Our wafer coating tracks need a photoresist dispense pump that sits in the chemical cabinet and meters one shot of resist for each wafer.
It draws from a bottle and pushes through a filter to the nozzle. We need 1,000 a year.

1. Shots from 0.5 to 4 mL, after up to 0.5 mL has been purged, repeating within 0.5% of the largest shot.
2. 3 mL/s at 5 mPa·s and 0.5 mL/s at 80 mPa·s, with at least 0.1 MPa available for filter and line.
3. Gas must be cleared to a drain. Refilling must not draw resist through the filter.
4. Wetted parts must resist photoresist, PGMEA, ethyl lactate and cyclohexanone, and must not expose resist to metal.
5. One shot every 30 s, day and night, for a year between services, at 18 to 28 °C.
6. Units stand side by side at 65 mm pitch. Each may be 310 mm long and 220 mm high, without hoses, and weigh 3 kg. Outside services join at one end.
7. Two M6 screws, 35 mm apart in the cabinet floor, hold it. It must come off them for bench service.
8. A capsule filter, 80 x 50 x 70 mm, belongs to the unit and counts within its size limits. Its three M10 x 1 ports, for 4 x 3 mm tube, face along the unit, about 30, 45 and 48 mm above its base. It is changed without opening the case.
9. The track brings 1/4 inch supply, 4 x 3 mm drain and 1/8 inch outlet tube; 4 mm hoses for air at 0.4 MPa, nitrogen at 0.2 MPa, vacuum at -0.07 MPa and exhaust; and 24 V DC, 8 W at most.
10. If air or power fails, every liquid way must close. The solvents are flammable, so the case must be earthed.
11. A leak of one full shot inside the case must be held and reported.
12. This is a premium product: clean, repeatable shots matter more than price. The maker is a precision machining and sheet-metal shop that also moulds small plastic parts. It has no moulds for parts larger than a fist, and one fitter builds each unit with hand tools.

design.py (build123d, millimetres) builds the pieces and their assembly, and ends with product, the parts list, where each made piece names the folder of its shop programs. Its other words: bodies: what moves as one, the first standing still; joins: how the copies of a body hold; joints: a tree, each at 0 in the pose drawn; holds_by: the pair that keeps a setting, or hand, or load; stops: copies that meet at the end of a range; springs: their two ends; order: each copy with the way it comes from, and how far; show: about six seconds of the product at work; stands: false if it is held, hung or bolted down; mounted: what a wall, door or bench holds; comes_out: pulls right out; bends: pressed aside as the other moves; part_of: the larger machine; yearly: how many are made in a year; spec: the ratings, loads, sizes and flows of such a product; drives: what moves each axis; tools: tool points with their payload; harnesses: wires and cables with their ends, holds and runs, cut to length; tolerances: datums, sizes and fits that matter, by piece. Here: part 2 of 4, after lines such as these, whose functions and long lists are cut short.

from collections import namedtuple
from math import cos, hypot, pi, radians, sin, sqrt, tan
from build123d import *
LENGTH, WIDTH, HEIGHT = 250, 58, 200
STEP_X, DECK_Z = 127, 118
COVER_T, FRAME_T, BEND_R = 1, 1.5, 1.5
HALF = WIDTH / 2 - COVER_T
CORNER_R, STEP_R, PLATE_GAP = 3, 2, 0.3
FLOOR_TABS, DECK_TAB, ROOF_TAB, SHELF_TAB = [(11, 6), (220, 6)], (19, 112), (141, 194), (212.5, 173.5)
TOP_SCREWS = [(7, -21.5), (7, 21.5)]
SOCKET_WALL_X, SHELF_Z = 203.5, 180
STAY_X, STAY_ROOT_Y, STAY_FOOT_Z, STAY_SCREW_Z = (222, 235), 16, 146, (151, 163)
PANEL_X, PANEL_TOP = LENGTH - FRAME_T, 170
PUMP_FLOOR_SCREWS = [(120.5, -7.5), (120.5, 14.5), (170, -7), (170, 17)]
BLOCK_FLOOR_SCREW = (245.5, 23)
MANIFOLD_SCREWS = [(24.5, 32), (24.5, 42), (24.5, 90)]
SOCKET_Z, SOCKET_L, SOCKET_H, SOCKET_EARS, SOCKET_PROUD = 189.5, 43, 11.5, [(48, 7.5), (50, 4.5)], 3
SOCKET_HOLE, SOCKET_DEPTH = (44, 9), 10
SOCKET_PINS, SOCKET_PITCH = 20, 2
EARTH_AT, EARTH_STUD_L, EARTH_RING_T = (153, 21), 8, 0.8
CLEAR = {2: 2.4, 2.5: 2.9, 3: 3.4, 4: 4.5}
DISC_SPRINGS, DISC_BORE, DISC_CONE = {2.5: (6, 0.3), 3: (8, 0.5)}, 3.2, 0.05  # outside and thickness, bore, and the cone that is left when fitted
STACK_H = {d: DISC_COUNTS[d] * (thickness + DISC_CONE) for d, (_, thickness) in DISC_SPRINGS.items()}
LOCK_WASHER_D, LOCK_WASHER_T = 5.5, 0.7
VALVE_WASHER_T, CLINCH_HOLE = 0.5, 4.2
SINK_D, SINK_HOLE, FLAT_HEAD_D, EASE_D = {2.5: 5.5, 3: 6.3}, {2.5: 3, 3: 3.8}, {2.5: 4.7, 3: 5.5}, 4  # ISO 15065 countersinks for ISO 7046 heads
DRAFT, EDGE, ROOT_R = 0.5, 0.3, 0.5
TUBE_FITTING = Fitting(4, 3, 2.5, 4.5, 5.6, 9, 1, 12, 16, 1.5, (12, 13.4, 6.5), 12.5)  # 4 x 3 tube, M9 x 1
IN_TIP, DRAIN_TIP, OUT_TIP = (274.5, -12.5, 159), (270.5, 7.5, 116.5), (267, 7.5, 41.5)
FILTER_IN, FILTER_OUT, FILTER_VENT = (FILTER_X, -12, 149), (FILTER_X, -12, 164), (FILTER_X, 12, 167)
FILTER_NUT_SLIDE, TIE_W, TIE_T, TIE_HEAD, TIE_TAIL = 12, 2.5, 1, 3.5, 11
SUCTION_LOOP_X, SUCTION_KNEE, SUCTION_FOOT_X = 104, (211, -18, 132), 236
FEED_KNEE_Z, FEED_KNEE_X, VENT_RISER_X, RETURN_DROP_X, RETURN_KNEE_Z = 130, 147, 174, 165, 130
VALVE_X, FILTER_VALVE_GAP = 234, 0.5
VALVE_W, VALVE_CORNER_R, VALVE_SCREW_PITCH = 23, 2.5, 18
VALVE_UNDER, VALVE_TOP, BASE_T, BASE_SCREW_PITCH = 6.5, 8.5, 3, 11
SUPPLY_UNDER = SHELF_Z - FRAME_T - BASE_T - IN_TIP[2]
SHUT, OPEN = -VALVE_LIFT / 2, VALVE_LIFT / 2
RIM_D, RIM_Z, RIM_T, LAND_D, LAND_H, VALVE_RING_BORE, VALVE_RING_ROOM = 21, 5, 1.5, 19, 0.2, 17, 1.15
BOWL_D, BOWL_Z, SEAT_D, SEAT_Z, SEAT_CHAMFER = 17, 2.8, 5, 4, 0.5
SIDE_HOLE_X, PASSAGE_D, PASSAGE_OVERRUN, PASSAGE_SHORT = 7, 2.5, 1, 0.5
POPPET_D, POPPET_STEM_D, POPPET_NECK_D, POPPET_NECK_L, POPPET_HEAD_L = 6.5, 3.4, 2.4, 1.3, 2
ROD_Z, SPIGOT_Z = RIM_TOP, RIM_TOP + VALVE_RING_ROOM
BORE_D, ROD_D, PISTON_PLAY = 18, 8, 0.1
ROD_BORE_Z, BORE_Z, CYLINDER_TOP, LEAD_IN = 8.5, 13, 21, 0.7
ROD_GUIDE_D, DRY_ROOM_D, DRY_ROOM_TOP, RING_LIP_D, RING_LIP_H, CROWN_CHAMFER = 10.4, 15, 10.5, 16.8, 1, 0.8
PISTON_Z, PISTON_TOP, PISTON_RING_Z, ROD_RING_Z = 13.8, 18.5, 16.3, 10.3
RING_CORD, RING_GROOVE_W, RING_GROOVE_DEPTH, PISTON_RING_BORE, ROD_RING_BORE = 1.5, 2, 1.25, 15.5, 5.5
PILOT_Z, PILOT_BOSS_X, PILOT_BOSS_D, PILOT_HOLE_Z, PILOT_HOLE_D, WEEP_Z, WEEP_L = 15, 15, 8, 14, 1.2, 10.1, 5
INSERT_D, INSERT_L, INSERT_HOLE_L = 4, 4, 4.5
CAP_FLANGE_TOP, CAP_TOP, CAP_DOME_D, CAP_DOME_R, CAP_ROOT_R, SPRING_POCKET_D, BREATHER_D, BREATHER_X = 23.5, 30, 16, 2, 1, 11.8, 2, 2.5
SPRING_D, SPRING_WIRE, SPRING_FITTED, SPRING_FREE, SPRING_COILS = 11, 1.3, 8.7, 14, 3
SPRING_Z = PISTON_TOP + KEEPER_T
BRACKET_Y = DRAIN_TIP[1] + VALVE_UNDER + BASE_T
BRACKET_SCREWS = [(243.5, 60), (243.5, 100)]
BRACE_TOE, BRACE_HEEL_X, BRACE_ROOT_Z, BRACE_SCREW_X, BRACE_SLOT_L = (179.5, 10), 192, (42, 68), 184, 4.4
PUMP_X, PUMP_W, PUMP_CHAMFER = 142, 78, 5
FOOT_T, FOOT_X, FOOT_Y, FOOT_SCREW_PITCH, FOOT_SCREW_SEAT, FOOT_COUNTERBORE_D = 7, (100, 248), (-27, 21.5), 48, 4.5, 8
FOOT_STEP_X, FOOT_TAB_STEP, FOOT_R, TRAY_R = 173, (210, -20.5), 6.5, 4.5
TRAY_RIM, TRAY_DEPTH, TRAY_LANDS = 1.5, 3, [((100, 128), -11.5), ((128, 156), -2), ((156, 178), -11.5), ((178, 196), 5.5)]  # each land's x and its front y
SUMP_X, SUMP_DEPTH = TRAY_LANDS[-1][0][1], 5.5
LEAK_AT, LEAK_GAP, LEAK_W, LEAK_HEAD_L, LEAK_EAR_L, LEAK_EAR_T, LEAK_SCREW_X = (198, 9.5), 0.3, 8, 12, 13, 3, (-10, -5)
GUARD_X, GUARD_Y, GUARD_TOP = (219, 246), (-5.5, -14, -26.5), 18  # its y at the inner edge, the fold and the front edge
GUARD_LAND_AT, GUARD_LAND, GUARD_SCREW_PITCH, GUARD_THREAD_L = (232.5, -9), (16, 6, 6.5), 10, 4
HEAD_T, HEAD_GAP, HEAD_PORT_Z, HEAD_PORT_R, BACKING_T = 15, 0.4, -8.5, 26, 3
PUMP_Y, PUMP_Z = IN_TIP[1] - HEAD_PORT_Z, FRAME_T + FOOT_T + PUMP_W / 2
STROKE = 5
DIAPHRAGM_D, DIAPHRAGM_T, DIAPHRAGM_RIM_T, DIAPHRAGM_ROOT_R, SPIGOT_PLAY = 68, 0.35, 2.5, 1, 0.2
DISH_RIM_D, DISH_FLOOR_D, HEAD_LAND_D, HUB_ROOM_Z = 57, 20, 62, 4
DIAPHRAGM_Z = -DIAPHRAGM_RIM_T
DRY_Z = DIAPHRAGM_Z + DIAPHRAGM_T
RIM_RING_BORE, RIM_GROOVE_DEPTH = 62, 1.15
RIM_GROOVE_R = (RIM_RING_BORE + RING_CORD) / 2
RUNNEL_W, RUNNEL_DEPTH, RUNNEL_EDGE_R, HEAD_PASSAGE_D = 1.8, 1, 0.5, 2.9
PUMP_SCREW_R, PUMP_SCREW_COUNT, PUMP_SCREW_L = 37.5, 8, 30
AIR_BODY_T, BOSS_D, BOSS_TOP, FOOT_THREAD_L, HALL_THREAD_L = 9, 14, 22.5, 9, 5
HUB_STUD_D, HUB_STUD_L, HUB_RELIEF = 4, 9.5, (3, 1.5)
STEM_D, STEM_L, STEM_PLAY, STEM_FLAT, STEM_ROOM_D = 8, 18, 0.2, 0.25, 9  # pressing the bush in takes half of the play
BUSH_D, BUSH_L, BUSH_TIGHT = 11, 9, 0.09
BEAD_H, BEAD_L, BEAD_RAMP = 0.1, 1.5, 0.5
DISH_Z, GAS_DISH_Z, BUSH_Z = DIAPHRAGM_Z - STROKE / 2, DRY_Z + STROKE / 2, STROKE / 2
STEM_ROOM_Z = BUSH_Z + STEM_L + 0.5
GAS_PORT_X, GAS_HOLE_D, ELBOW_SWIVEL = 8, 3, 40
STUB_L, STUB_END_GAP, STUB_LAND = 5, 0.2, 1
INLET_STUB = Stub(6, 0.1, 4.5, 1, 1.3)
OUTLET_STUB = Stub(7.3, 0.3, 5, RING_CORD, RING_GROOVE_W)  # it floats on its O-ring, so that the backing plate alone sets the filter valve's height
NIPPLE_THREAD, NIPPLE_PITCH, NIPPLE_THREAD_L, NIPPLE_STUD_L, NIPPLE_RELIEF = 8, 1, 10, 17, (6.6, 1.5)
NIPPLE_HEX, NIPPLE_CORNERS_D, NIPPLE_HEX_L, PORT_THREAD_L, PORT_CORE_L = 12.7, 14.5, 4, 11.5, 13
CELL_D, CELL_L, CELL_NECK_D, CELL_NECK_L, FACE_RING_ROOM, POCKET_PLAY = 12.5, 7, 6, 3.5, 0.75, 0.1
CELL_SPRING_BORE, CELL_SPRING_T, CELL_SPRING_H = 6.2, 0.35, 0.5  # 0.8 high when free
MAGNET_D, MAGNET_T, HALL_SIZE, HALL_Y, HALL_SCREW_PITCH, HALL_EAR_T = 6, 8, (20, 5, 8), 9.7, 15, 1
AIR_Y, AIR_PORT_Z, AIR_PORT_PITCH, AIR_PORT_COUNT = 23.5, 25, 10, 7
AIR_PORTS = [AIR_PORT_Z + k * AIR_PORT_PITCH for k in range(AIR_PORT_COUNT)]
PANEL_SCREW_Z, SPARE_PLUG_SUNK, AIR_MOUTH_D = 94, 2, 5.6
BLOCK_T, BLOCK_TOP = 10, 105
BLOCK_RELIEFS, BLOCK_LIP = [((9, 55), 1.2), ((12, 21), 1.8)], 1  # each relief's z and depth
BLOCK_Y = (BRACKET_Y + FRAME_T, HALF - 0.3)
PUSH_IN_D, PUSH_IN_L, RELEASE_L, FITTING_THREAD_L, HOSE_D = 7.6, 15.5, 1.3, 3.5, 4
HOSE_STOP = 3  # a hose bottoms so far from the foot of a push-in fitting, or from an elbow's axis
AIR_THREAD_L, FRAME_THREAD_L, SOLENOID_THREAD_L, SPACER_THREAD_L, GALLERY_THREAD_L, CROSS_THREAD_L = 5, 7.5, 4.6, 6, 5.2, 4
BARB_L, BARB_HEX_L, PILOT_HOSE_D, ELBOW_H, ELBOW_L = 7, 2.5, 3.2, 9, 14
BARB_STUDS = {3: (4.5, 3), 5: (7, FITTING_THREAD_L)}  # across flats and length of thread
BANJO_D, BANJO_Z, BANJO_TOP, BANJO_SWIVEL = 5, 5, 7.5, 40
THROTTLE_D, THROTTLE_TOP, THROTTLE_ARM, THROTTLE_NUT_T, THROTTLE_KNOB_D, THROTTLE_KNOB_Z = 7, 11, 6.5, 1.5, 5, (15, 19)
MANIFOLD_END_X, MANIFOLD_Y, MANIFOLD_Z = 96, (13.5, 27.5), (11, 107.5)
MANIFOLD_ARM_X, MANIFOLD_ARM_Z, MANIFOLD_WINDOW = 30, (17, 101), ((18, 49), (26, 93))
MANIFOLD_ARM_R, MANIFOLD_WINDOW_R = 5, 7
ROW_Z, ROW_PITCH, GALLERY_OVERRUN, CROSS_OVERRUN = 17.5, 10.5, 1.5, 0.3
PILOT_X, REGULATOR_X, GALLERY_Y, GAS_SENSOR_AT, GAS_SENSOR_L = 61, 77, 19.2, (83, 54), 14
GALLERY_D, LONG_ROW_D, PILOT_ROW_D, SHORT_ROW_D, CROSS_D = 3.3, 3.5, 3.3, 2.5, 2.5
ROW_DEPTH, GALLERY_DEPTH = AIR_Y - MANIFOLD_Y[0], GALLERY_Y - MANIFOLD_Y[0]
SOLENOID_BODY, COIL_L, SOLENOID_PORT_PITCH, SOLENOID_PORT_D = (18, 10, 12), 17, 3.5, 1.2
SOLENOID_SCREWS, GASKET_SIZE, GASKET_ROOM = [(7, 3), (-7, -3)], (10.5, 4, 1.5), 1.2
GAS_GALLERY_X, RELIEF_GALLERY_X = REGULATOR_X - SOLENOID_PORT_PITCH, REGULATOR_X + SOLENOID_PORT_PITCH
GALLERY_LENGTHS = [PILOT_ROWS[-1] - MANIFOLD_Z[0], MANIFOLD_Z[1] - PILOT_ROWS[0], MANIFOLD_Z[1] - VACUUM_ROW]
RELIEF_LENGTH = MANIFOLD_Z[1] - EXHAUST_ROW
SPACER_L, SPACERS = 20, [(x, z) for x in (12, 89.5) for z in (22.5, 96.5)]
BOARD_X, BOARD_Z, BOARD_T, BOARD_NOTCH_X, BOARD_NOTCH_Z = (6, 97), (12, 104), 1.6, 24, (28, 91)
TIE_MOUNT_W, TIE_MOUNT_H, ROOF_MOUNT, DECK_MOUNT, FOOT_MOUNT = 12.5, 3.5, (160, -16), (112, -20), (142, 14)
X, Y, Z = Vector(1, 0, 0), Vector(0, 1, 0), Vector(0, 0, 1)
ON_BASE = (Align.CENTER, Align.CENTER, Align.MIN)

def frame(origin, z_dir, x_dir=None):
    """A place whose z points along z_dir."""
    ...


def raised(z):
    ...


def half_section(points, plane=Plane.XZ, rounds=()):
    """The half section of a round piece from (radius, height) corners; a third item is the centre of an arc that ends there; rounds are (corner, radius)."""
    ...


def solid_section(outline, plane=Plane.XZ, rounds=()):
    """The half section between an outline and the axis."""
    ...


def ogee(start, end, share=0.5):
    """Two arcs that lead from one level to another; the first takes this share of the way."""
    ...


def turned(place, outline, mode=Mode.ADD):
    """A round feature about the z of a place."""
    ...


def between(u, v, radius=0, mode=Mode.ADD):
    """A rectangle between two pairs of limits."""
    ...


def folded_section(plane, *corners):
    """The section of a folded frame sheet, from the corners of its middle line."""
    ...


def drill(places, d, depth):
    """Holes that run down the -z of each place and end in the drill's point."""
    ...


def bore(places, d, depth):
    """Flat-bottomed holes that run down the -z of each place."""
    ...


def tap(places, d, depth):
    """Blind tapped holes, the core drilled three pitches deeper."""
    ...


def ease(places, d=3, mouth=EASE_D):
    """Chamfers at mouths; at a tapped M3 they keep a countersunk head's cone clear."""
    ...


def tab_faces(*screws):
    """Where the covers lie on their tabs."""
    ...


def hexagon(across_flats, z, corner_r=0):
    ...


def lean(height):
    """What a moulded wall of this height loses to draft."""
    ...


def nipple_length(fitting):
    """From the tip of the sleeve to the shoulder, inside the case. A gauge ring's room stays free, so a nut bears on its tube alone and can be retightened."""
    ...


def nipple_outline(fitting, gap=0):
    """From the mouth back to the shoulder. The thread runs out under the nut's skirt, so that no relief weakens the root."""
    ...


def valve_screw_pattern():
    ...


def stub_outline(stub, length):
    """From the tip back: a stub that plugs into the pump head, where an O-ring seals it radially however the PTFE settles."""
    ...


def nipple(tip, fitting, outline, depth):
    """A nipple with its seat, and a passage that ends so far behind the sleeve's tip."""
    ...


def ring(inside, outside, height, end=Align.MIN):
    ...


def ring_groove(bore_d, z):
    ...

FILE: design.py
def piston_outline():
    rod, crown = (ROD_D - PISTON_PLAY) / 2, (BORE_D - PISTON_PLAY) / 2
    return [(rod - EDGE, ROD_Z), (rod, ROD_Z + 2 * EDGE), *ring_groove(ROD_D, ROD_RING_Z), (rod, PISTON_Z), (crown - CROWN_CHAMFER, PISTON_Z),
            (crown, PISTON_Z + CROWN_CHAMFER), *ring_groove(BORE_D, PISTON_RING_Z), (crown, PISTON_TOP)]


def make_valve_piston():
    """Its rod pushes on the back of the poppet, whose stem slips through it without a thread."""
    with BuildPart() as piston:
        revolve(solid_section(piston_outline()), Axis.Z)
        bore([raised(PISTON_TOP)], POPPET_STEM_D + PISTON_PLAY, PISTON_TOP - ROD_Z)
    return piston.part


def cylinder_section():
    with BuildSketch(Plane.XY.offset(PILOT_Z)) as section:
        RectangleRounded(VALVE_W, VALVE_W, VALVE_CORNER_R)
    return section.sketch


def cylinder_moulding(top=CYLINDER_TOP):
    """The cylinder before its bores; it is drafted both ways from the pilot port."""
    lip_z, spigot = SPIGOT_Z - RING_LIP_H, (RIM_D - PISTON_PLAY) / 2
    roof = [(DRY_ROOM_D / 2 - lean(DRY_ROOM_TOP - lip_z), DRY_ROOM_TOP), (ROD_GUIDE_D / 2 + lean(DRY_ROOM_TOP - ROD_BORE_Z), DRY_ROOM_TOP)]
    lip_root, spigot_root = (RING_LIP_D / 2, SPIGOT_Z), (spigot, VALVE_TOP)
    screw_hole = solid_section([(CLEAR[2.5] / 2 + lean(abs(z - PILOT_Z)), z) for z in (VALVE_TOP, PILOT_Z, top)])
    with BuildPart() as cylinder:
        extrude(cylinder_section(), amount=top - PILOT_Z, taper=DRAFT)
        extrude(-cylinder_section().face(), amount=PILOT_Z - VALVE_TOP, taper=DRAFT)
        with BuildSketch(Plane(PILOT_PORT)):
            Circle(PILOT_BOSS_D / 2)
        extrude(amount=-PILOT_BOSS_X)
        # the foot stands on the body; the spigot centres it, and presses the diaphragm's rim on its land through an O-ring, which a lip keeps in place
        revolve(solid_section([(RING_LIP_D / 2, lip_z), lip_root, (spigot, SPIGOT_Z), spigot_root, (spigot + ROOT_R, VALVE_TOP), (spigot + ROOT_R, DRY_ROOM_TOP)],
                              rounds=[(lip_root, EDGE), (spigot_root, EDGE)]), Axis.Z)
        revolve(solid_section([(DRY_ROOM_D / 2, lip_z), *roof, (ROD_GUIDE_D / 2, ROD_BORE_Z)], rounds=[(corner, ROOT_R) for corner in roof]), Axis.Z, mode=Mode.SUBTRACT)
        with valve_screw_pattern():
            add(Solid.revolve(screw_hole.face(), 360, Axis.Z), mode=Mode.SUBTRACT)
        bore([PILOT_PORT], INSERT_D, INSERT_HOLE_L)
    return cylinder.part


def make_valve_cylinder():
    wider, floor = LEAD_IN * tan(radians(30)), (BORE_D / 2, BORE_Z)
    with BuildPart() as cylinder:
        add(cylinder_moulding())
        revolve(solid_section([(ROD_D / 2, ROD_BORE_Z), (ROD_D / 2, BORE_Z - LEAD_IN), (ROD_D / 2 + wider, BORE_Z), floor,
                               (BORE_D / 2, CYLINDER_TOP - LEAD_IN), (BORE_D / 2 + wider, CYLINDER_TOP)], rounds=[(floor, ROOT_R)]), Axis.Z, mode=Mode.SUBTRACT)
        bore([PILOT_HOLE], PILOT_HOLE_D, PILOT_BOSS_X - INSERT_HOLE_L)
        drill([WEEP_HOLE], PILOT_HOLE_D, WEEP_L)  # it drains the room behind the web from its lowest point
    return cylinder.part


def make_valve_cap():
    stop_z, seat_z, spigot = PISTON_TOP + OPEN, SPRING_Z + SPRING_FITTED, (BORE_D - SPIGOT_PLAY) / 2
    spigot_root, dome_root, seat = (spigot, CYLINDER_TOP), (CAP_DOME_D / 2, CAP_FLANGE_TOP), (SPRING_POCKET_D / 2, seat_z)
    dome = (CAP_DOME_D / 2 - lean(CAP_TOP - CAP_FLANGE_TOP), CAP_TOP)
    with BuildPart() as cap:
        with BuildSketch(Plane.XY.offset(CYLINDER_TOP)):
            RectangleRounded(VALVE_W, VALVE_W, VALVE_CORNER_R)
            with valve_screw_pattern():
                Circle(CLEAR[2.5] / 2, mode=Mode.SUBTRACT)
        extrude(amount=CAP_FLANGE_TOP - CYLINDER_TOP)
        # the spigot ends the piston's lift
        revolve(solid_section([(spigot, stop_z), spigot_root, (RIM_D / 2, CYLINDER_TOP), (RIM_D / 2, CAP_FLANGE_TOP), dome_root, dome],
                              rounds=[(spigot_root, EDGE), (dome_root, CAP_ROOT_R), (dome, CAP_DOME_R)]), Axis.Z)
        revolve(solid_section([(seat[0] + lean(seat_z - stop_z), stop_z), seat], rounds=[(seat, EDGE)]), Axis.Z, mode=Mode.SUBTRACT)
        bore([Location((BREATHER_X, 0, CAP_TOP))], BREATHER_D, CAP_TOP - seat_z)
    return cap.part


# ---------------------------------------------------------------- pump
def pump_screw_pattern():
    return PolarLocations(PUMP_SCREW_R, PUMP_SCREW_COUNT, 180 / PUMP_SCREW_COUNT)


def pump_outline(z, hole_d):
    with BuildSketch(Plane.XY.offset(z)) as outline:
        Rectangle(PUMP_W, PUMP_W)
        chamfer(outline.vertices(), PUMP_CHAMFER)
        with pump_screw_pattern():
            Circle(hole_d / 2, mode=Mode.SUBTRACT)
    return outline.sketch


def dish_outline():
    """The liquid side of the chamber, from the head's face in to its flat floor; at the rim it bends as the diaphragm's web does."""
    rim = (DISH_RIM_D / 2, DIAPHRAGM_Z)
    return [(DIAPHRAGM_D / 2, -HEAD_GAP), (DIAPHRAGM_D / 2, DIAPHRAGM_Z), rim, *ogee(rim, (DISH_FLOOR_D / 2, DISH_Z), 0.25)]


def stub_socket(stub, mouth, tip):
    """A lead-in and a bore, for a stub whose tip lies so deep."""
    r = stub.socket / 2
    return [(r + LEAD_IN * tan(radians(30)), -mouth), (r, -mouth - LEAD_IN), (r, -tip - STUB_END_GAP)]


def runnel_plan():
    """The runnel keeps inlet and outlet open under the diaphragm."""
    with BuildSketch() as plan:
        SlotCenterToCenter(2 * HEAD_PORT_R, RUNNEL_W, rotation=90)
    return plan.sketch


def make_pump_head():
    """Its face stays clear of the air body, so that the screws press the diaphragm's rim on the raised land, with 6 MPa."""
    with BuildPart() as head:
        extrude(pump_outline(-HEAD_T, CLEAR[3]), amount=HEAD_T - HEAD_GAP)
        revolve(solid_section(dish_outline()), Axis.Z, mode=Mode.SUBTRACT)
        with BuildSketch(Plane.XY.offset(DIAPHRAGM_Z)):
            Circle(DIAPHRAGM_D / 2)
            Circle(HEAD_LAND_D / 2, mode=Mode.SUBTRACT)
        extrude(amount=-LAND_H, mode=Mode.SUBTRACT)
        extrude(runnel_plan(), amount=DISH_Z - RUNNEL_DEPTH, mode=Mode.SUBTRACT)
        fillet(head.edges(Select.NEW).filter_by(lambda edge: edge.bounding_box().min.Z > DISH_Z - RUNNEL_DEPTH / 2), RUNNEL_EDGE_R)
        drill(RUNNEL_ENDS, PASSAGE_D, PASSAGE_OVERRUN - HEAD_PORT_Z)
        drill(HEAD_PORTS, HEAD_PASSAGE_D, PUMP_W / 2 - PASSAGE_SHORT)
        bore([HEAD_INLET], NIPPLE_THREAD - NIPPLE_PITCH, PORT_CORE_L)
        bore([HEAD_INLET], NIPPLE_THREAD, PORT_THREAD_L)
        for port, *seat in HEAD_SOCKETS:
            turned(port, stub_socket(*seat), Mode.SUBTRACT)
        bore([CELL_POCKET], CELL_D + POCKET_PLAY, CELL_L + CELL_SPRING_H)
        bore([CELL_POCKET], PASSAGE_D, HEAD_T)
    return head.part


def convolution(z):
    """A face of the diaphragm's web, from the rim in to the hub. It is as long as either dish, so the web bends and never stretches."""
    rim, crest, hub = (DISH_RIM_D / 2, z), ((DISH_RIM_D + DISH_FLOOR_D) / 4, z - STROKE / 4), (DISH_FLOOR_D / 2, z)
    return [rim, *ogee(rim, crest), *ogee(crest, hub)]


def hub_stud_outline():
    """From the tip of the stud to the back of the hub."""
    neck, relief = HUB_RELIEF[0] / 2, HUB_RELIEF[1]
    return [(neck, HUB_STUD_L), (HUB_STUD_D / 2, HUB_STUD_L + neck - HUB_STUD_D / 2), (HUB_STUD_D / 2, relief), (neck, relief), (neck, 0)]


def trough_outline():
    """The dry side, from the back of the rim over the web to the back of the hub."""
    outer, inner, blend_z = DISH_RIM_D / 2, DISH_FLOOR_D / 2, DRY_Z + DIAPHRAGM_ROOT_R
    rim, hub = outer + DIAPHRAGM_ROOT_R, inner - DIAPHRAGM_ROOT_R
    return [(rim, 0), (rim, blend_z), (outer, DRY_Z, (outer, blend_z)), *convolution(DRY_Z)[1:], (hub, blend_z, (inner, blend_z)), (hub, 0)]


def make_pump_diaphragm():
    """Thick rim, convoluted web, hub and stud are cut from one piece."""
    rim = (DIAPHRAGM_D - SPIGOT_PLAY) / 2
    with BuildPart() as diaphragm:
        revolve(solid_section([*hub_stud_outline(), (rim, 0), (rim, DIAPHRAGM_Z), *convolution(DIAPHRAGM_Z)]), Axis.Z)
        revolve(half_section(trough_outline()), Axis.Z, mode=Mode.SUBTRACT)
    return diaphragm.part


def make_pump_stem():
    with BuildPart() as stem:
        Cylinder((STEM_D - STEM_PLAY) / 2, STEM_L, align=ON_BASE)
        chamfer(stem.edges().filter_by(GeomType.CIRCLE), EDGE)
        bore([raised(STEM_L)], HUB_STUD_D, STEM_L)
        bore([raised(STEM_L)], MAGNET_D + POCKET_PLAY, MAGNET_T)
        with BuildSketch():  # a flat lets gas past to the blind end of the guide
            between((-STEM_D, STEM_D), (STEM_D / 2 - STEM_FLAT, STEM_D))
        extrude(amount=STEM_L, mode=Mode.SUBTRACT)
    return stem.part


def bead(d, end):
    """At the inner end of the bush, where it springs into an undercut of its seat."""
    return [(d / 2, end - BEAD_L - BEAD_RAMP), (d / 2 + BEAD_H, end - BEAD_L), (d / 2 + BEAD_H, end)]


def make_stem_bush():
    outside = BUSH_D + BUSH_TIGHT
    with BuildPart() as bush:
        revolve(half_section([(STEM_D / 2, 0), (outside / 2, 0), *bead(outside, BUSH_L), (STEM_D / 2, BUSH_L)]), Axis.Z)
        first, *_, last = bush.edges().filter_by(GeomType.CIRCLE).group_by(Axis.Z)
        chamfer(first + last, EDGE)
    return bush.part


def nose_outline():
    """The nose that centres the diaphragm's rim, from the joint face to the edge of the dish."""
    edge, blend = DISH_RIM_D / 2, DIAPHRAGM_ROOT_R - SPIGOT_PLAY / 2
    return [(edge + blend, 0), (edge + blend, DRY_Z + blend), (edge, DRY_Z, (edge, DRY_Z + blend))]


def gas_dish_outline():
    """The gas side of the chamber and the room for the hub, in to the seat of the bush."""
    rim = (DISH_RIM_D / 2, DRY_Z)
    return [rim, *ogee(rim, (DISH_FLOOR_D / 2, GAS_DISH_Z), 0.75), (DISH_FLOOR_D / 2, HUB_ROOM_Z), (BUSH_D / 2 + EDGE, HUB_ROOM_Z), (BUSH_D / 2, HUB_ROOM_Z + EDGE)]


def make_air_body():
    with BuildPart() as body:
        extrude(pump_outline(0, CLEAR[3]), amount=AIR_BODY_T)
        Cylinder(BOSS_D / 2, BOSS_TOP, align=ON_BASE)
        revolve(solid_section(nose_outline()), Axis.Z)
        revolve(solid_section(gas_dish_outline()), Axis.Z, mode=Mode.SUBTRACT)
        with BuildSketch():
            Circle(RIM_GROOVE_R + RING_GROOVE_W / 2)
            Circle(RIM_GROOVE_R - RING_GROOVE_W / 2, mode=Mode.SUBTRACT)
        extrude(amount=RIM_GROOVE_DEPTH, mode=Mode.SUBTRACT)
        revolve(solid_section([(BUSH_D / 2, 0), *bead(BUSH_D, BUSH_Z + BUSH_L)]), Axis.Z, mode=Mode.SUBTRACT)
        bore([frame((0, 0, 0), -Z)], STEM_ROOM_D, STEM_ROOM_Z)
        tap([GAS_PORT], 5, AIR_THREAD_L)
        drill([GAS_PORT], GAS_HOLE_D, PUMP_W / 2)
        tap(FOOT_THREADS, 4, FOOT_THREAD_L)
        tap(HALL_THREADS, 2, HALL_THREAD_L)
    return body.part


def make_backing_plate():
    """One ear is the base of the filter valve; the other lies against a flat of the nipple, and keeps it from turning."""
    valve, root = FILTER_VALVE_ON_PUMP.position, PUMP_W / 2 - PUMP_CHAMFER
    with BuildPart() as plate:
        extrude(pump_outline(0, 3), amount=BACKING_T)
        with BuildSketch():
            between((root - STEP_R, valve.X + VALVE_W / 2), (-PUMP_W / 2, valve.Y + VALVE_W / 2), STEP_R)
            between((root, PUMP_W / 2 + NIPPLE_HEX_L), (HEAD_PORT_R - NIPPLE_HEX / 2, HEAD_PORT_R + NIPPLE_HEX / 2), 1)
            with pump_screw_pattern():
                Circle(3 / 2, mode=Mode.SUBTRACT)
        extrude(amount=BACKING_T)
        bore([raised(BACKING_T)], CELL_NECK_D + 1, BACKING_T)
        bore(FILTER_VALVE_THREADS, 2.5, BACKING_T)
    return plate.part


def foot_plan():
    """It steps in behind for the brace, and in front for a cover tab."""
    (left, right), (front, rear), (tab_x, tab_y) = FOOT_X, FOOT_Y, FOOT_TAB_STEP
    with BuildSketch() as plan:
        Polygon((left, front), (tab_x + front - tab_y, front), FOOT_TAB_STEP, (right, tab_y), (right, BRACKET_Y), (FOOT_STEP_X + rear - BRACKET_Y, BRACKET_Y),
                (FOOT_STEP_X, rear), (left, rear), align=None)
        fillet(plan.vertices(), FOOT_R)
    return plan.sketch


def tray_plan():
    """All of the foot inside its rim, but for the lands that carry pump and leak sensor."""
    edges_x = [x for limits, _ in TRAY_LANDS for x in limits] + [FOOT_X[0] + TRAY_RIM]
    with BuildSketch() as plan:
        offset(foot_plan(), -TRAY_RIM)
        for limits, front in TRAY_LANDS:
            between(limits, (front, HALF), mode=Mode.SUBTRACT)
        fillet(plan.vertices().filter_by(lambda corner: round(corner.X, 3) in edges_x and corner.Y > FOOT_TAB_STEP[1] + TRAY_RIM), TRAY_R)
    return plan.sketch


def sump_plan():
    with BuildSketch() as plan:
        between((SUMP_X, FOOT_X[1] - TRAY_RIM), (FOOT_TAB_STEP[1] + TRAY_RIM, BRACKET_Y - TRAY_RIM), FOOT_R - TRAY_RIM)
    return plan.sketch


def make_pump_foot():
    """It is also the drip tray under pump and valves, and leads a leak to the sensor in its sump."""
    with BuildPart() as foot:
        extrude(foot_plan(), amount=FOOT_T)
        extrude(raised(FOOT_T) * tray_plan(), amount=-TRAY_DEPTH, mode=Mode.SUBTRACT)
        extrude(raised(FOOT_T) * sump_plan(), amount=-SUMP_DEPTH, mode=Mode.SUBTRACT)
        bore(FLOOR_SEATS[:len(PUMP_FLOOR_SCREWS)], 3, FOOT_T)
        ease(FLOOR_SEATS[:len(PUMP_FLOOR_SCREWS)])
        bore(FOOT_HOLES, CLEAR[4], FOOT_T)
        bore(FOOT_HOLES, FOOT_COUNTERBORE_D, FOOT_SCREW_SEAT)
        bore(LEAK_THREADS, 2, FOOT_T)
        tap([BRACE_THREAD], 3, SPACER_THREAD_L)
        with Locations(GUARD_LAND_AT):  # an island in the sump, with blind threads
            Box(*GUARD_LAND, align=ON_BASE)
        tap(GUARD_THREADS, 2, GUARD_THREAD_L)
    return foot.part


def make_drip_guard():
    """It reaches out under the front face of the supply valve, and leads drips over the foot's rim into the sump."""
    (inner, fold, front), seat_z = GUARD_Y, FRAME_T + GUARD_LAND[2] + FRAME_T / 2
    with BuildPart() as guard:
        extrude(folded_section(Plane.YZ.offset(GUARD_X[0]), (inner, seat_z), (fold, seat_z), (front, GUARD_TOP)), amount=GUARD_X[1] - GUARD_X[0], dir=X)
        bore([place * raised(2 * FRAME_T) for place in GUARD_THREADS], CLEAR[2], FRAME_T)
    return guard.part


def nipple_stud_outline():
    """From the tip of the stub over thread and relief to the hexagon."""
    crest, neck, thread_z, relief_z = NIPPLE_THREAD / 2, NIPPLE_RELIEF[0] / 2, NIPPLE_THREAD_L - NIPPLE_STUD_L, NIPPLE_RELIEF[1] - NIPPLE_STUD_L
    return [*stub_outline(INLET_STUB, -thread_z), (neck, thread_z), (crest, thread_z + neck - crest), (crest, relief_z), (neck, relief_z), (neck, -NIPPLE_STUD_L)]


def make_pump_nipple():
    with BuildPart() as inlet:
        extrude(hexagon(NIPPLE_HEX, 0), amount=NIPPLE_HEX_L)
        Cylinder(NIPPLE_CORNERS_D / 2, NIPPLE_HEX_L, align=ON_BASE, mode=Mode.INTERSECT)
        turned(NIPPLE_STUB, nipple_stud_outline())
        nipple(raised(NIPPLE_TIP), TUBE_FITTING, nipple_outline(TUBE_FITTING), NIPPLE_TIP + NIPPLE_STUD_L)
    return inlet.part


# ---------------------------------------------------------------- air and control
def make_port_block():
    with BuildPart() as block:
        with BuildSketch(Plane.YZ.offset(PANEL_X)):
            between(BLOCK_Y, (FRAME_T, BLOCK_TOP))
            with Locations(*[(AIR_Y, z) for z in AIR_PORTS]):  # M5 ports
                Circle(5 / 2, mode=Mode.SUBTRACT)
            with Locations((AIR_Y, PANEL_SCREW_Z)):
                Circle(3 / 2, mode=Mode.SUBTRACT)
        extrude(amount=-BLOCK_T)
        for limits, depth in BLOCK_RELIEFS:  # room for the discharge valve and its washers
            with BuildSketch(Plane.XZ.offset(-BLOCK_Y[0])):
                between((VALVE_X - VALVE_W / 2, PANEL_X - BLOCK_LIP), limits, CORNER_R)
            extrude(amount=-depth, mode=Mode.SUBTRACT)
        ease(AIR_MOUTHS, 5, AIR_MOUTH_D)
        tap([BLOCK_FOOT], 3, FRAME_THREAD_L)
        ease([BLOCK_FOOT])
        bore(BRACKET_SEATS, 3, HALF)
    return block.part


def manifold_outline():
    with BuildSketch(Plane.XZ.offset(-MANIFOLD_Y[0])) as outline:
        between((MANIFOLD_ARM_X, MANIFOLD_END_X), MANIFOLD_Z)
        between((FRAME_T, MANIFOLD_ARM_X), MANIFOLD_ARM_Z)
        fillet([outline.vertices().sort_by_distance((MANIFOLD_ARM_X, z))[0] for z in MANIFOLD_ARM_Z], MANIFOLD_ARM_R)
        between(*MANIFOLD_WINDOW, MANIFOLD_WINDOW_R, Mode.SUBTRACT)
    return outline.sketch

def make_manifold():
    with BuildPart() as manifold:
        extrude(manifold_outline(), amount=MANIFOLD_Y[1] - MANIFOLD_Y[0], dir=Y)
        # rows, drilled from the hose edge to the port or cross hole that each serves
        for mouth, d, depth in ROW_HOLES:
            drill([mouth], d, depth + GALLERY_OVERRUN)
        tap(ROW_MOUTHS, 5, AIR_THREAD_L)
        # galleries for pilot air, exhaust and regulated gas, and the cross holes that join galleries to rows, each shut by a screw plug
        for mouth, depth in zip(GALLERY_MOUTHS, GALLERY_LENGTHS):
            drill([mouth], GALLERY_D, depth + GALLERY_OVERRUN)
        bore(GALLERY_MOUTHS, 4, GALLERY_THREAD_L)
        drill(CROSS_MOUTHS, CROSS_D, ROW_DEPTH + CROSS_OVERRUN)
        # without current the isolating solenoid lets the pump's gas off, through a short gallery to the exhaust row
        drill([RELIEF_MOUTH], CROSS_D, RELIEF_LENGTH + GALLERY_OVERRUN)
        # a short row leads the regulated gas to its sensor, which stands a spanner's width from the solenoids
        drill([SENSOR_ROW], CROSS_D, MANIFOLD_END_X - GAS_GALLERY_X)
        bore(CROSS_PLUGS, 3, CROSS_THREAD_L)
        # solenoid pads: each middle port meets its row
        drill(SOLENOID_PADS, SOLENOID_PORT_D, ROW_DEPTH)
        drill(PADS_TO_GALLERIES, SOLENOID_PORT_D, GALLERY_DEPTH)
        tap(SOLENOID_THREADS, 2, SOLENOID_THREAD_L)
        tap([GAS_SENSOR], 5, AIR_THREAD_L)
        tap(SPACER_THREADS, 3, SPACER_THREAD_L)
        tap(WALL_THREADS, 3, FRAME_THREAD_L)
        ease(WALL_THREADS)
    return manifold.part


def make_control_board():
    """Seen from its parts side, with the case's x and z as its x and y; the coil leads come through the notch."""
    with BuildPart() as board:
        with BuildSketch():
            between(BOARD_X, BOARD_Z, radius=2)
            between((0, BOARD_NOTCH_X), BOARD_NOTCH_Z, 2, Mode.SUBTRACT)
            with Locations(*SPACERS):
                Circle(3.2 / 2, mode=Mode.SUBTRACT)
        extrude(amount=BOARD_T)
    return board.part


# ---------------------------------------------------------------- bought parts
def shank(d, length, top=0):
    return [(0, -length), (0.38 * d, -length), (d / 2, 0.12 * d - length), (d / 2, top)]


def cross_recess(top):
    with BuildPart() as recess:
        with Locations(raised(top - 1.6)):
            Box(3.2, 0.7, 1.6, align=ON_BASE)
            Box(0.7, 3.2, 1.6, align=ON_BASE)
            Cone(0.6, 1.55, 1.6, align=ON_BASE, mode=Mode.INTERSECT)
    return recess.part


def make_pan_screw(length):  # ISO 7045 M3
    with BuildPart() as screw:
        revolve(half_section([*shank(3, length), (2.8, 0), (2.8, 2.4), (0, 2.4)], rounds=[((2.8, 2.4), 1.4)]), Axis.Z)
        add(cross_recess(2.4), mode=Mode.SUBTRACT)
    return screw.part


def make_countersunk_screw(d, length):  # ISO 7046
    head = FLAT_HEAD_D[d] / 2
    with BuildPart() as screw:
        revolve(half_section([*shank(d, length, (d - SINK_D[d]) / 2), (head, head - SINK_D[d] / 2), (head, 0), (0, 0)]), Axis.Z)
        add(cross_recess(0), mode=Mode.SUBTRACT)
    return screw.part


def make_cap_screw(d, length):  # ISO 4762
    head, key = {2: (3.8, 1.5), 2.5: (4.5, 2), 3: (5.5, 2.5), 4: (7, 3)}[d]
    with BuildPart() as screw:
        revolve(half_section([*shank(d, length), (head / 2, 0), (head / 2, 0.9 * d), (0.45 * head, d), (0, d)]), Axis.Z)
        extrude(hexagon(key, d), amount=-0.55 * d, mode=Mode.SUBTRACT)
    return screw.part


def make_screw_plug(d, length):  # ISO 4026
    with BuildPart() as screw:
        revolve(half_section([*shank(d, length), (0, 0)]), Axis.Z)
        extrude(hexagon(d / 2, 0), amount=-0.4 * length, mode=Mode.SUBTRACT)
    return screw.part


def make_spring_washer(d):
    """A stack of disc springs, to follow the PTFE as it settles or cools. A feeler under the head sets it: 100 N and 0.6 of travel under an M2.5 screw, 330 N and 0.45 under an M3."""
    return ring(DISC_BORE, DISC_SPRINGS[d][0], STACK_H[d])


def make_sensor_spring():
    """A disc spring that holds the pressure cell on the floor of its pocket with 130 N."""
    return ring(CELL_SPRING_BORE, CELL_D, CELL_SPRING_H)


def make_valve_washer():  # ISO 7089 M2.5
    return ring(2.7, 6, VALVE_WASHER_T)


def make_clinch_nut():  # M3
    with BuildPart() as nut:
        revolve(half_section([(1.5, -0.9), (CLINCH_HOLE / 2, -0.9), (CLINCH_HOLE / 2, 0), (3.15, 0), (3.15, 1.5), (1.5, 1.5)]), Axis.Z)
    return nut.part


def make_lock_washer():
    """A split ring, pressed flat."""
    with BuildPart() as washer:
        add(ring(3.1, LOCK_WASHER_D, LOCK_WASHER_T))
        with Locations((LOCK_WASHER_D / 2, 0)):
            Box(LOCK_WASHER_D, 0.3, LOCK_WASHER_T, align=ON_BASE, mode=Mode.SUBTRACT)
    return washer.part


def make_earth_stud():
    with BuildPart() as stud:
        revolve(solid_section([(1.5, 0), (1.5, EARTH_STUD_L - 0.35), (1.15, EARTH_STUD_L)]), Axis.Z)
    return stud.part


def make_earth_nut():  # ISO 4032 M3
    with BuildPart() as nut:
        extrude(hexagon(5.5, 0), amount=2.4)
        revolve(half_section([(1.5, 0), (2.75, 0), (4.25, 1.2), (2.75, 2.4), (1.5, 2.4)]), Axis.Z, mode=Mode.INTERSECT)
    return nut.part


def make_pilot_insert():
    return ring(3, INSERT_D, INSERT_L, Align.MAX)


def make_o_ring(inside, cord):
    with BuildPart() as seal:
        Torus((inside + cord) / 2, cord / 2)
    return seal.part


def make_magnet():
    with BuildPart() as magnet:
        Cylinder(MAGNET_D / 2, MAGNET_T, align=ON_BASE)
    return magnet.part


def make_spacer():
    with BuildPart() as spacer:
        extrude(hexagon(5.5, 0), amount=SPACER_L)
        revolve(half_section([*shank(3, 5), (0, 0)]), Axis.Z)
        bore([raised(SPACER_L)], 3, 7)
    return spacer.part


def make_push_in_fitting():
    r, top = PUSH_IN_D / 2, PUSH_IN_L - RELEASE_L
    with BuildPart() as fitting:
        revolve(half_section([*shank(5, FITTING_THREAD_L), (r - 0.3, 0), (r, 0.3), (r, top - 1.8), (r - 0.2, top - 1.5), (r, top - 1.2), (r, top - 0.4), (r - 0.4, top), (0, top)]), Axis.Z)
        bore([raised(top)], HOSE_D + 1.2, 2)
        bore([raised(top - 2)], HOSE_D + 2.2, 1)
        bore([raised(top)], HOSE_D, top - HOSE_STOP)
        extrude(hexagon(2.5, HOSE_STOP), amount=-HOSE_STOP - FITTING_THREAD_L, mode=Mode.SUBTRACT)
    return fitting.part


def make_release_ring():
    inside, catch, rim = HOSE_D / 2, PUSH_IN_L - RELEASE_L - 2, (PUSH_IN_D / 2 - 0.1, PUSH_IN_L)
    with BuildPart() as collar:
        revolve(half_section([(inside, catch - 1), (inside + 1.1, catch - 1), (inside + 1.1, catch), (inside + 0.6, catch), (inside + 0.6, PUSH_IN_L - 1), (rim[0], PUSH_IN_L - 1), rim,
                              (inside, PUSH_IN_L)], rounds=[(rim, 0.5)]), Axis.Z)
    return collar.part


def barb_outline(length):
    """From the tip of a hose barb back to its root."""
    return [(0.9, 0), (1.25, -2), (1, -2), (1, -length)]


def fitting_stud(d):
    flats, stud_l = BARB_STUDS[d]
    with BuildPart() as stud:
        extrude(hexagon(flats, 0), amount=BARB_HEX_L)
        revolve(half_section([*shank(d, stud_l), (0, 0)]), Axis.Z)
    return stud.part


def make_barb_fitting(d):
    with BuildPart() as fitting:
        add(fitting_stud(d))
        turned(raised(BARB_L), barb_outline(BARB_L))
        bore([raised(BARB_L)], PILOT_HOLE_D, 2 * BARB_L)
    return fitting.part


def make_barb_elbow():
    with BuildPart() as elbow:
        add(fitting_stud(3))
        revolve(solid_section([(BANJO_D / 2, BARB_HEX_L), (BANJO_D / 2, BANJO_TOP)]), Axis.Z)
        turned(BANJO_BARB, barb_outline(BARB_L))
        bore([BANJO_BARB], PILOT_HOLE_D, BARB_L)
        bore([raised(BANJO_Z + 1)], 1.5, 2 * BANJO_TOP)
    return elbow.part


def make_speed_controller():
    """Air passes its check valve freely into the cylinder, and leaves past a needle that a nut locks; its barb swivels on an arm."""
    knob_z, knob_top = THROTTLE_KNOB_Z
    with BuildPart() as controller:
        add(fitting_stud(3))
        revolve(solid_section([(THROTTLE_D / 2, BARB_HEX_L), (THROTTLE_D / 2, THROTTLE_TOP), (1.25, THROTTLE_TOP), (1.25, knob_z), (THROTTLE_KNOB_D / 2, knob_z),
                               (THROTTLE_KNOB_D / 2, knob_top)]), Axis.Z)
        extrude(hexagon(BARB_STUDS[3][0], THROTTLE_TOP), amount=THROTTLE_NUT_T)
        turned(frame((0, 0, BANJO_TOP), -X), [(BANJO_D / 2, 0), (BANJO_D / 2, THROTTLE_ARM + 2)])
        turned(THROTTLE_BARB, barb_outline(BARB_L))
        bore([THROTTLE_BARB], PILOT_HOLE_D, BARB_L)
        bore([frame((-THROTTLE_ARM - 1, 0, BANJO_TOP), -X)], 2, THROTTLE_ARM + 2)
        bore([raised(BANJO_TOP)], 1.5, 2 * BANJO_TOP)
    return controller.part


def make_elbow_fitting():
    with BuildPart() as elbow:
        extrude(hexagon(8, 0), amount=3)
        revolve(half_section([*shank(5, FITTING_THREAD_L), (3.9, 0), (3.9, ELBOW_H + 4.5), (0, ELBOW_H + 4.5)]), Axis.Z)
        with Locations(ELBOW_MOUTH * raised(-ELBOW_L)):
            Cylinder(PUSH_IN_D / 2, ELBOW_L, align=ON_BASE)
        bore([ELBOW_MOUTH], HOSE_D, ELBOW_L - HOSE_STOP)
        bore([ELBOW_MOUTH], 2.2, ELBOW_L)
        bore([raised(ELBOW_H + 1.5)], 2.5, 2 * ELBOW_H)
    return elbow.part


def make_solenoid_valve(ports):
    length, width, height = SOLENOID_BODY
    with BuildPart() as valve:
        Box(length, width, height, align=ON_BASE)
        with Locations((-(length + COIL_L) / 2, 0, 0.5)):
            Box(COIL_L, width, height - 1, align=ON_BASE)
        Box(GASKET_SIZE[0] + 0.4, GASKET_SIZE[1] + 0.4, GASKET_ROOM, align=ON_BASE, mode=Mode.SUBTRACT)
        with Locations(*[((k - 1) * SOLENOID_PORT_PITCH, 0) for k in range(ports)]):
            Cylinder(SOLENOID_PORT_D / 2, 4, align=ON_BASE, mode=Mode.SUBTRACT)
        bore([Location((*screw, height)) for screw in SOLENOID_SCREWS], 2.2, height)
    return valve.part


def make_solenoid_gasket():
    with BuildPart() as gasket:
        Box(*GASKET_SIZE, align=ON_BASE)
        with GridLocations(SOLENOID_PORT_PITCH, 0, 3, 1):
            Hole(SOLENOID_PORT_D / 2 + 0.2)
    return gasket.part


def make_gas_sensor():
    with BuildPart() as sensor:
        extrude(hexagon(10, 0), amount=5)
        revolve(half_section([*shank(5, FITTING_THREAD_L), (4.5, 0), (4.5, GAS_SENSOR_L), (0, GAS_SENSOR_L)]), Axis.Z)
        bore([frame((0, 0, -FITTING_THREAD_L), -Z)], 2, 6)
    return sensor.part


def make_liquid_sensor():
    """Its leads leave the end of the neck, and are threaded through spring and backing plate before their plug's housing goes on."""
    with BuildPart() as sensor:
        revolve(half_section([(0, -CELL_L), (2.3, -CELL_L), (2.3, FACE_RING_ROOM - CELL_L), (3.7, FACE_RING_ROOM - CELL_L), (3.7, -CELL_L), (CELL_D / 2, -CELL_L), (CELL_D / 2, 0),
                              (CELL_NECK_D / 2, 0), (CELL_NECK_D / 2, CELL_NECK_L), (0, CELL_NECK_L)]), Axis.Z)
    return sensor.part


def make_stroke_sensor():
    """It stands beside the magnet's path and reads the angle of the field, which doesn't drift with the magnet's strength."""
    length, width, height = HALL_SIZE
    with BuildPart() as sensor:
        Box(length, width, HALL_EAR_T, align=ON_BASE)
        Box(length / 2, width, height, align=ON_BASE)
        with GridLocations(HALL_SCREW_PITCH, 0, 2, 1):
            Hole(CLEAR[2] / 2)
    return sensor.part


def make_leak_sensor():
    """Its head looks down at the floor of the sump, and a film of liquid in the gap turns its light aside."""
    with BuildPart() as sensor:
        for left, depth in ((-LEAK_EAR_L, LEAK_EAR_T), (0, LEAK_EAR_T + SUMP_DEPTH - LEAK_GAP)):
            with BuildSketch(Plane.XY.offset(LEAK_EAR_T)):
                between((left, LEAK_HEAD_L), (-LEAK_W / 2, LEAK_W / 2), radius=1)
            extrude(amount=-depth)
        bore([Location((x, 0, LEAK_EAR_T)) for x in LEAK_SCREW_X], CLEAR[2], LEAK_EAR_T)
    return sensor.part


def make_tube_tie():
    r = TUBE_FITTING.tube / 2
    with BuildPart() as tie:
        with BuildSketch():
            Circle(r + TIE_T)
            between((r, r + TIE_HEAD), (-TIE_HEAD / 2, TIE_HEAD / 2), radius=0.5)
            between((r, TIE_TAIL), (-TIE_T / 2, TIE_T / 2))
            Circle(r, mode=Mode.SUBTRACT)
        extrude(amount=TIE_W)
    return tie.part


def make_tie_mount():
    with BuildPart() as mount:
        Box(TIE_MOUNT_W, TIE_MOUNT_W, 1, align=ON_BASE)
        Box(6, 4, TIE_MOUNT_H, align=ON_BASE)
        with Locations(raised(1)):
            Box(3, 4, 1.5, align=ON_BASE, mode=Mode.SUBTRACT)
    return mount.part


def make_panel_socket():
    length, height = SOCKET_HOLE[0] - 0.2, SOCKET_HOLE[1] - 0.2
    with BuildPart() as socket:
        with BuildSketch():
            Rectangle(SOCKET_L, SOCKET_H)
            for ears in SOCKET_EARS:
                RectangleRounded(*ears, 0.8)
        extrude(amount=SOCKET_PROUD)
        with Locations(raised(-SOCKET_DEPTH)):
            Box(length, height, SOCKET_DEPTH, align=ON_BASE)
        for side in (-1, 1):  # barbs that catch behind the wall
            extrude(half_section([(side * length / 2, -FRAME_T), (side * (length / 2 + 0.6), -FRAME_T), (side * length / 2, -FRAME_T - 4)]), amount=2, both=True)
        with Locations(raised(SOCKET_PROUD - 6)):
            Box(SOCKET_L - 2, height - 2, 6, align=ON_BASE, mode=Mode.SUBTRACT)
            with GridLocations(SOCKET_PITCH, SOCKET_PITCH, SOCKET_PINS, 2):
                Box(0.5, 0.5, 4, align=ON_BASE)
    return socket.part


# ---------------------------------------------------------------- places
def base_seats(base):
    """The far face of the sheet that carries a valve's base, at its two screws."""
    return [base * raised(-FRAME_T) * place for place in BASE_HOLES]


def row_port(z):
    return frame((MANIFOLD_END_X, AIR_Y, z), X)


def on_manifold(x, z, x_dir=X):
    return frame((x, MANIFOLD_Y[0], z), -Y, x_dir)


FLOOR_SEATS = [frame((x, y, 0), -Z) for x, y in (*PUMP_FLOOR_SCREWS, BLOCK_FLOOR_SCREW)]
WALL_SEATS = [frame((0, y, z), -X) for y, z in MANIFOLD_SCREWS]
FLANGE_HOLES = [Location((x, y, DECK_Z)) for x, y in TOP_SCREWS]
CHASSIS_NUTS, UPPER_NUTS = [*tab_faces(*FLOOR_TABS), *FLANGE_HOLES], tab_faces(DECK_TAB, ROOF_TAB, SHELF_TAB)
BRACKET_NUTS = [frame((sum(STAY_X) / 2, BRACKET_Y + FRAME_T, z), Y) for z in STAY_SCREW_Z]
CLINCH_NUTS = [mouth * frame((0, 0, -FRAME_T), -Z) for mouth in (*CHASSIS_NUTS, *UPPER_NUTS, *BRACKET_NUTS)]
BRACKET_SEATS, STAY_SEATS = [frame((x, BRACKET_Y, z), -Y) for x, z in BRACKET_SCREWS], [mouth * raised(FRAME_T) for mouth in BRACKET_NUTS]
BRACE_THREAD = frame((BRACE_SCREW_X, BRACKET_Y, FOOT_T / 2), Y)
BRACE_SEAT = raised(FRAME_T) * BRACE_THREAD * raised(FRAME_T)
BLOCK_FOOT, WALL_THREADS = FLOOR_SEATS[-1] * raised(-FRAME_T), [seat * raised(-FRAME_T) for seat in WALL_SEATS]
SOCKET = frame((SOCKET_WALL_X, 0, SOCKET_Z), X)
EARTH = frame((*EARTH_AT, HEIGHT - FRAME_T), -Z)
TIE_MOUNTS = [frame((*ROOF_MOUNT, HEIGHT - FRAME_T), -Z), frame((*DECK_MOUNT, DECK_Z - FRAME_T), -Z), Location((*FOOT_MOUNT, FRAME_T + FOOT_T))]
LEAK_SENSOR = Location((*LEAK_AT, FRAME_T + FOOT_T))
LEAK_THREADS = [LEAK_SENSOR * Location((x, 0, -FRAME_T)) for x in LEAK_SCREW_X]
GUARD_THREADS = [Location((GUARD_LAND_AT[0] + side * GUARD_SCREW_PITCH / 2, GUARD_LAND_AT[1], GUARD_LAND[2])) for side in (-1, 1)]

PUMP = frame((PUMP_X, PUMP_Y, PUMP_Z), Y, X)
HEAD_INLET, HEAD_OUTLET = HEAD_PORTS = [frame((PUMP_W / 2, side * HEAD_PORT_R, HEAD_PORT_Z), X) for side in (1, -1)]
HEAD_SOCKETS = [(HEAD_INLET, INLET_STUB, PORT_CORE_L, NIPPLE_STUD_L), (HEAD_OUTLET, OUTLET_STUB, 0, STUB_L - FILTER_VALVE_GAP)]
RUNNEL_ENDS = [Location((0, side * HEAD_PORT_R, 0)) for side in (-1, 1)]
FOOT_THREADS = [frame((side * FOOT_SCREW_PITCH / 2, PUMP_W / 2, AIR_BODY_T / 2), Y) for side in (-1, 1)]
HALL = Location((0, HALL_Y, AIR_BODY_T))
HALL_THREADS = [HALL * Location((side * HALL_SCREW_PITCH / 2, 0)) for side in (-1, 1)]
NIPPLE_TIP, NIPPLE_STUB = NIPPLE_HEX_L + nipple_length(TUBE_FITTING), frame((0, 0, -NIPPLE_STUD_L), -Z)
PUMP_TIP = PUMP * HEAD_INLET * raised(NIPPLE_TIP)
CELL_POCKET = frame((0, 0, -HEAD_T), -Z)
CELL = CELL_POCKET * raised(-CELL_SPRING_H)
GAS_PORT = frame((GAS_PORT_X, -PUMP_W / 2, AIR_BODY_T / 2), -Y)
ELBOW = frame((PUMP * GAS_PORT).position, Z, Vector(-cos(radians(ELBOW_SWIVEL)), sin(radians(ELBOW_SWIVEL))))
ELBOW_MOUTH = frame((ELBOW_L, 0, ELBOW_H), X)
FOOT_HOLES = [frame((PUMP_X + side * FOOT_SCREW_PITCH / 2, PUMP_Y + AIR_BODY_T / 2, 0), -Z) for side in (-1, 1)]
FILTER_VALVE_ON_PUMP = frame((HEAD_OUTLET * raised(FILTER_VALVE_GAP + VALVE_W / 2)).position, Z, -Y)
FILTER_VALVE_THREADS = [FILTER_VALVE_ON_PUMP * place * frame((0, 0, -HEAD_PORT_Z), -Z) for place in valve_screw_pattern()]

# Resist goes from IN through supply valve, pump, filter valve, filter and discharge valve to OUT.
# Gas rises out of the pump into the filter, and the pump drives it from there through the vent valve to DRAIN.
SUPPLY = frame((VALVE_X, *IN_TIP[1:]), -Z, X)
FILTER_VALVE = PUMP * FILTER_VALVE_ON_PUMP
VENT = frame((VALVE_X, *DRAIN_TIP[1:]), -Y, X)
DISCHARGE = frame((VALVE_X, *OUT_TIP[1:]), -Z, X)
VALVES = [SUPPLY, FILTER_VALVE, VENT, DISCHARGE]
# Each cylinder turns its pilot port and weep hole downward or away from the end panel, so that a leak falls into the drip tray.
CYLINDERS = [SUPPLY, FILTER_VALVE, VENT * Rot(Z=90), DISCHARGE]
SUPPLY_BASE = SUPPLY * raised(-SUPPLY_UNDER - BASE_T)
VENT_BASE, DISCHARGE_BASE = [valve * raised(-VALVE_UNDER - BASE_T) for valve in (VENT, DISCHARGE * Rot(Z=90))]
BASE_HOLES = [frame((0, side * BASE_SCREW_PITCH / 2, 0), -Z) for side in (-1, 1)]
SEAT_HOLES = [Location((x, 0, SEAT_Z)) for x in (0, SIDE_HOLE_X)]
PILOT_PORT, WEEP_HOLE = frame((-PILOT_BOSS_X, 0, PILOT_Z), -X), frame((-VALVE_W / 2, 0, WEEP_Z), -X)
PILOT_HOLE = frame((INSERT_HOLE_L - PILOT_BOSS_X, 0, PILOT_HOLE_Z), -X)
SHORT_REACH = VALVE_W / 2 + nipple_length(TUBE_FITTING)
SHORT_TIP, BOWL_TIP, VALVE_STUB = frame((-SHORT_REACH, 0, 0), -X), frame((SHORT_REACH, 0, 0), X), frame((0, -VALVE_W / 2 - STUB_L, 0), -Y)
NIPPLE_RING, OUTLET_RING = [tip * raised(-STUB_LAND - stub.groove_w / 2) for tip, stub in ((PUMP * HEAD_INLET * NIPPLE_STUB, INLET_STUB), (FILTER_VALVE * VALVE_STUB, OUTLET_STUB))]
IN_PORT, DRAIN_PORT, OUT_PORT = [frame(tip, X, Z) for tip in (IN_TIP, DRAIN_TIP, OUT_TIP)]

SUCTION_ROUTE = [(SUPPLY * SHORT_TIP).position, (SUCTION_LOOP_X, *IN_TIP[1:]), SUCTION_KNEE, (SUCTION_FOOT_X, IN_TIP[1], PUMP_Z - HEAD_PORT_R), PUMP_TIP.position]
FEED_ROUTE = [(FILTER_VALVE * BOWL_TIP).position, (FILTER_VALVE.position.X, IN_TIP[1], FEED_KNEE_Z), (FEED_KNEE_X, *FILTER_IN[1:]), FILTER_IN]
VENT_ROUTE = [(VENT * SHORT_TIP).position, (VENT_RISER_X, *DRAIN_TIP[1:]), (VENT_RISER_X, *FILTER_VENT[1:]), FILTER_VENT]
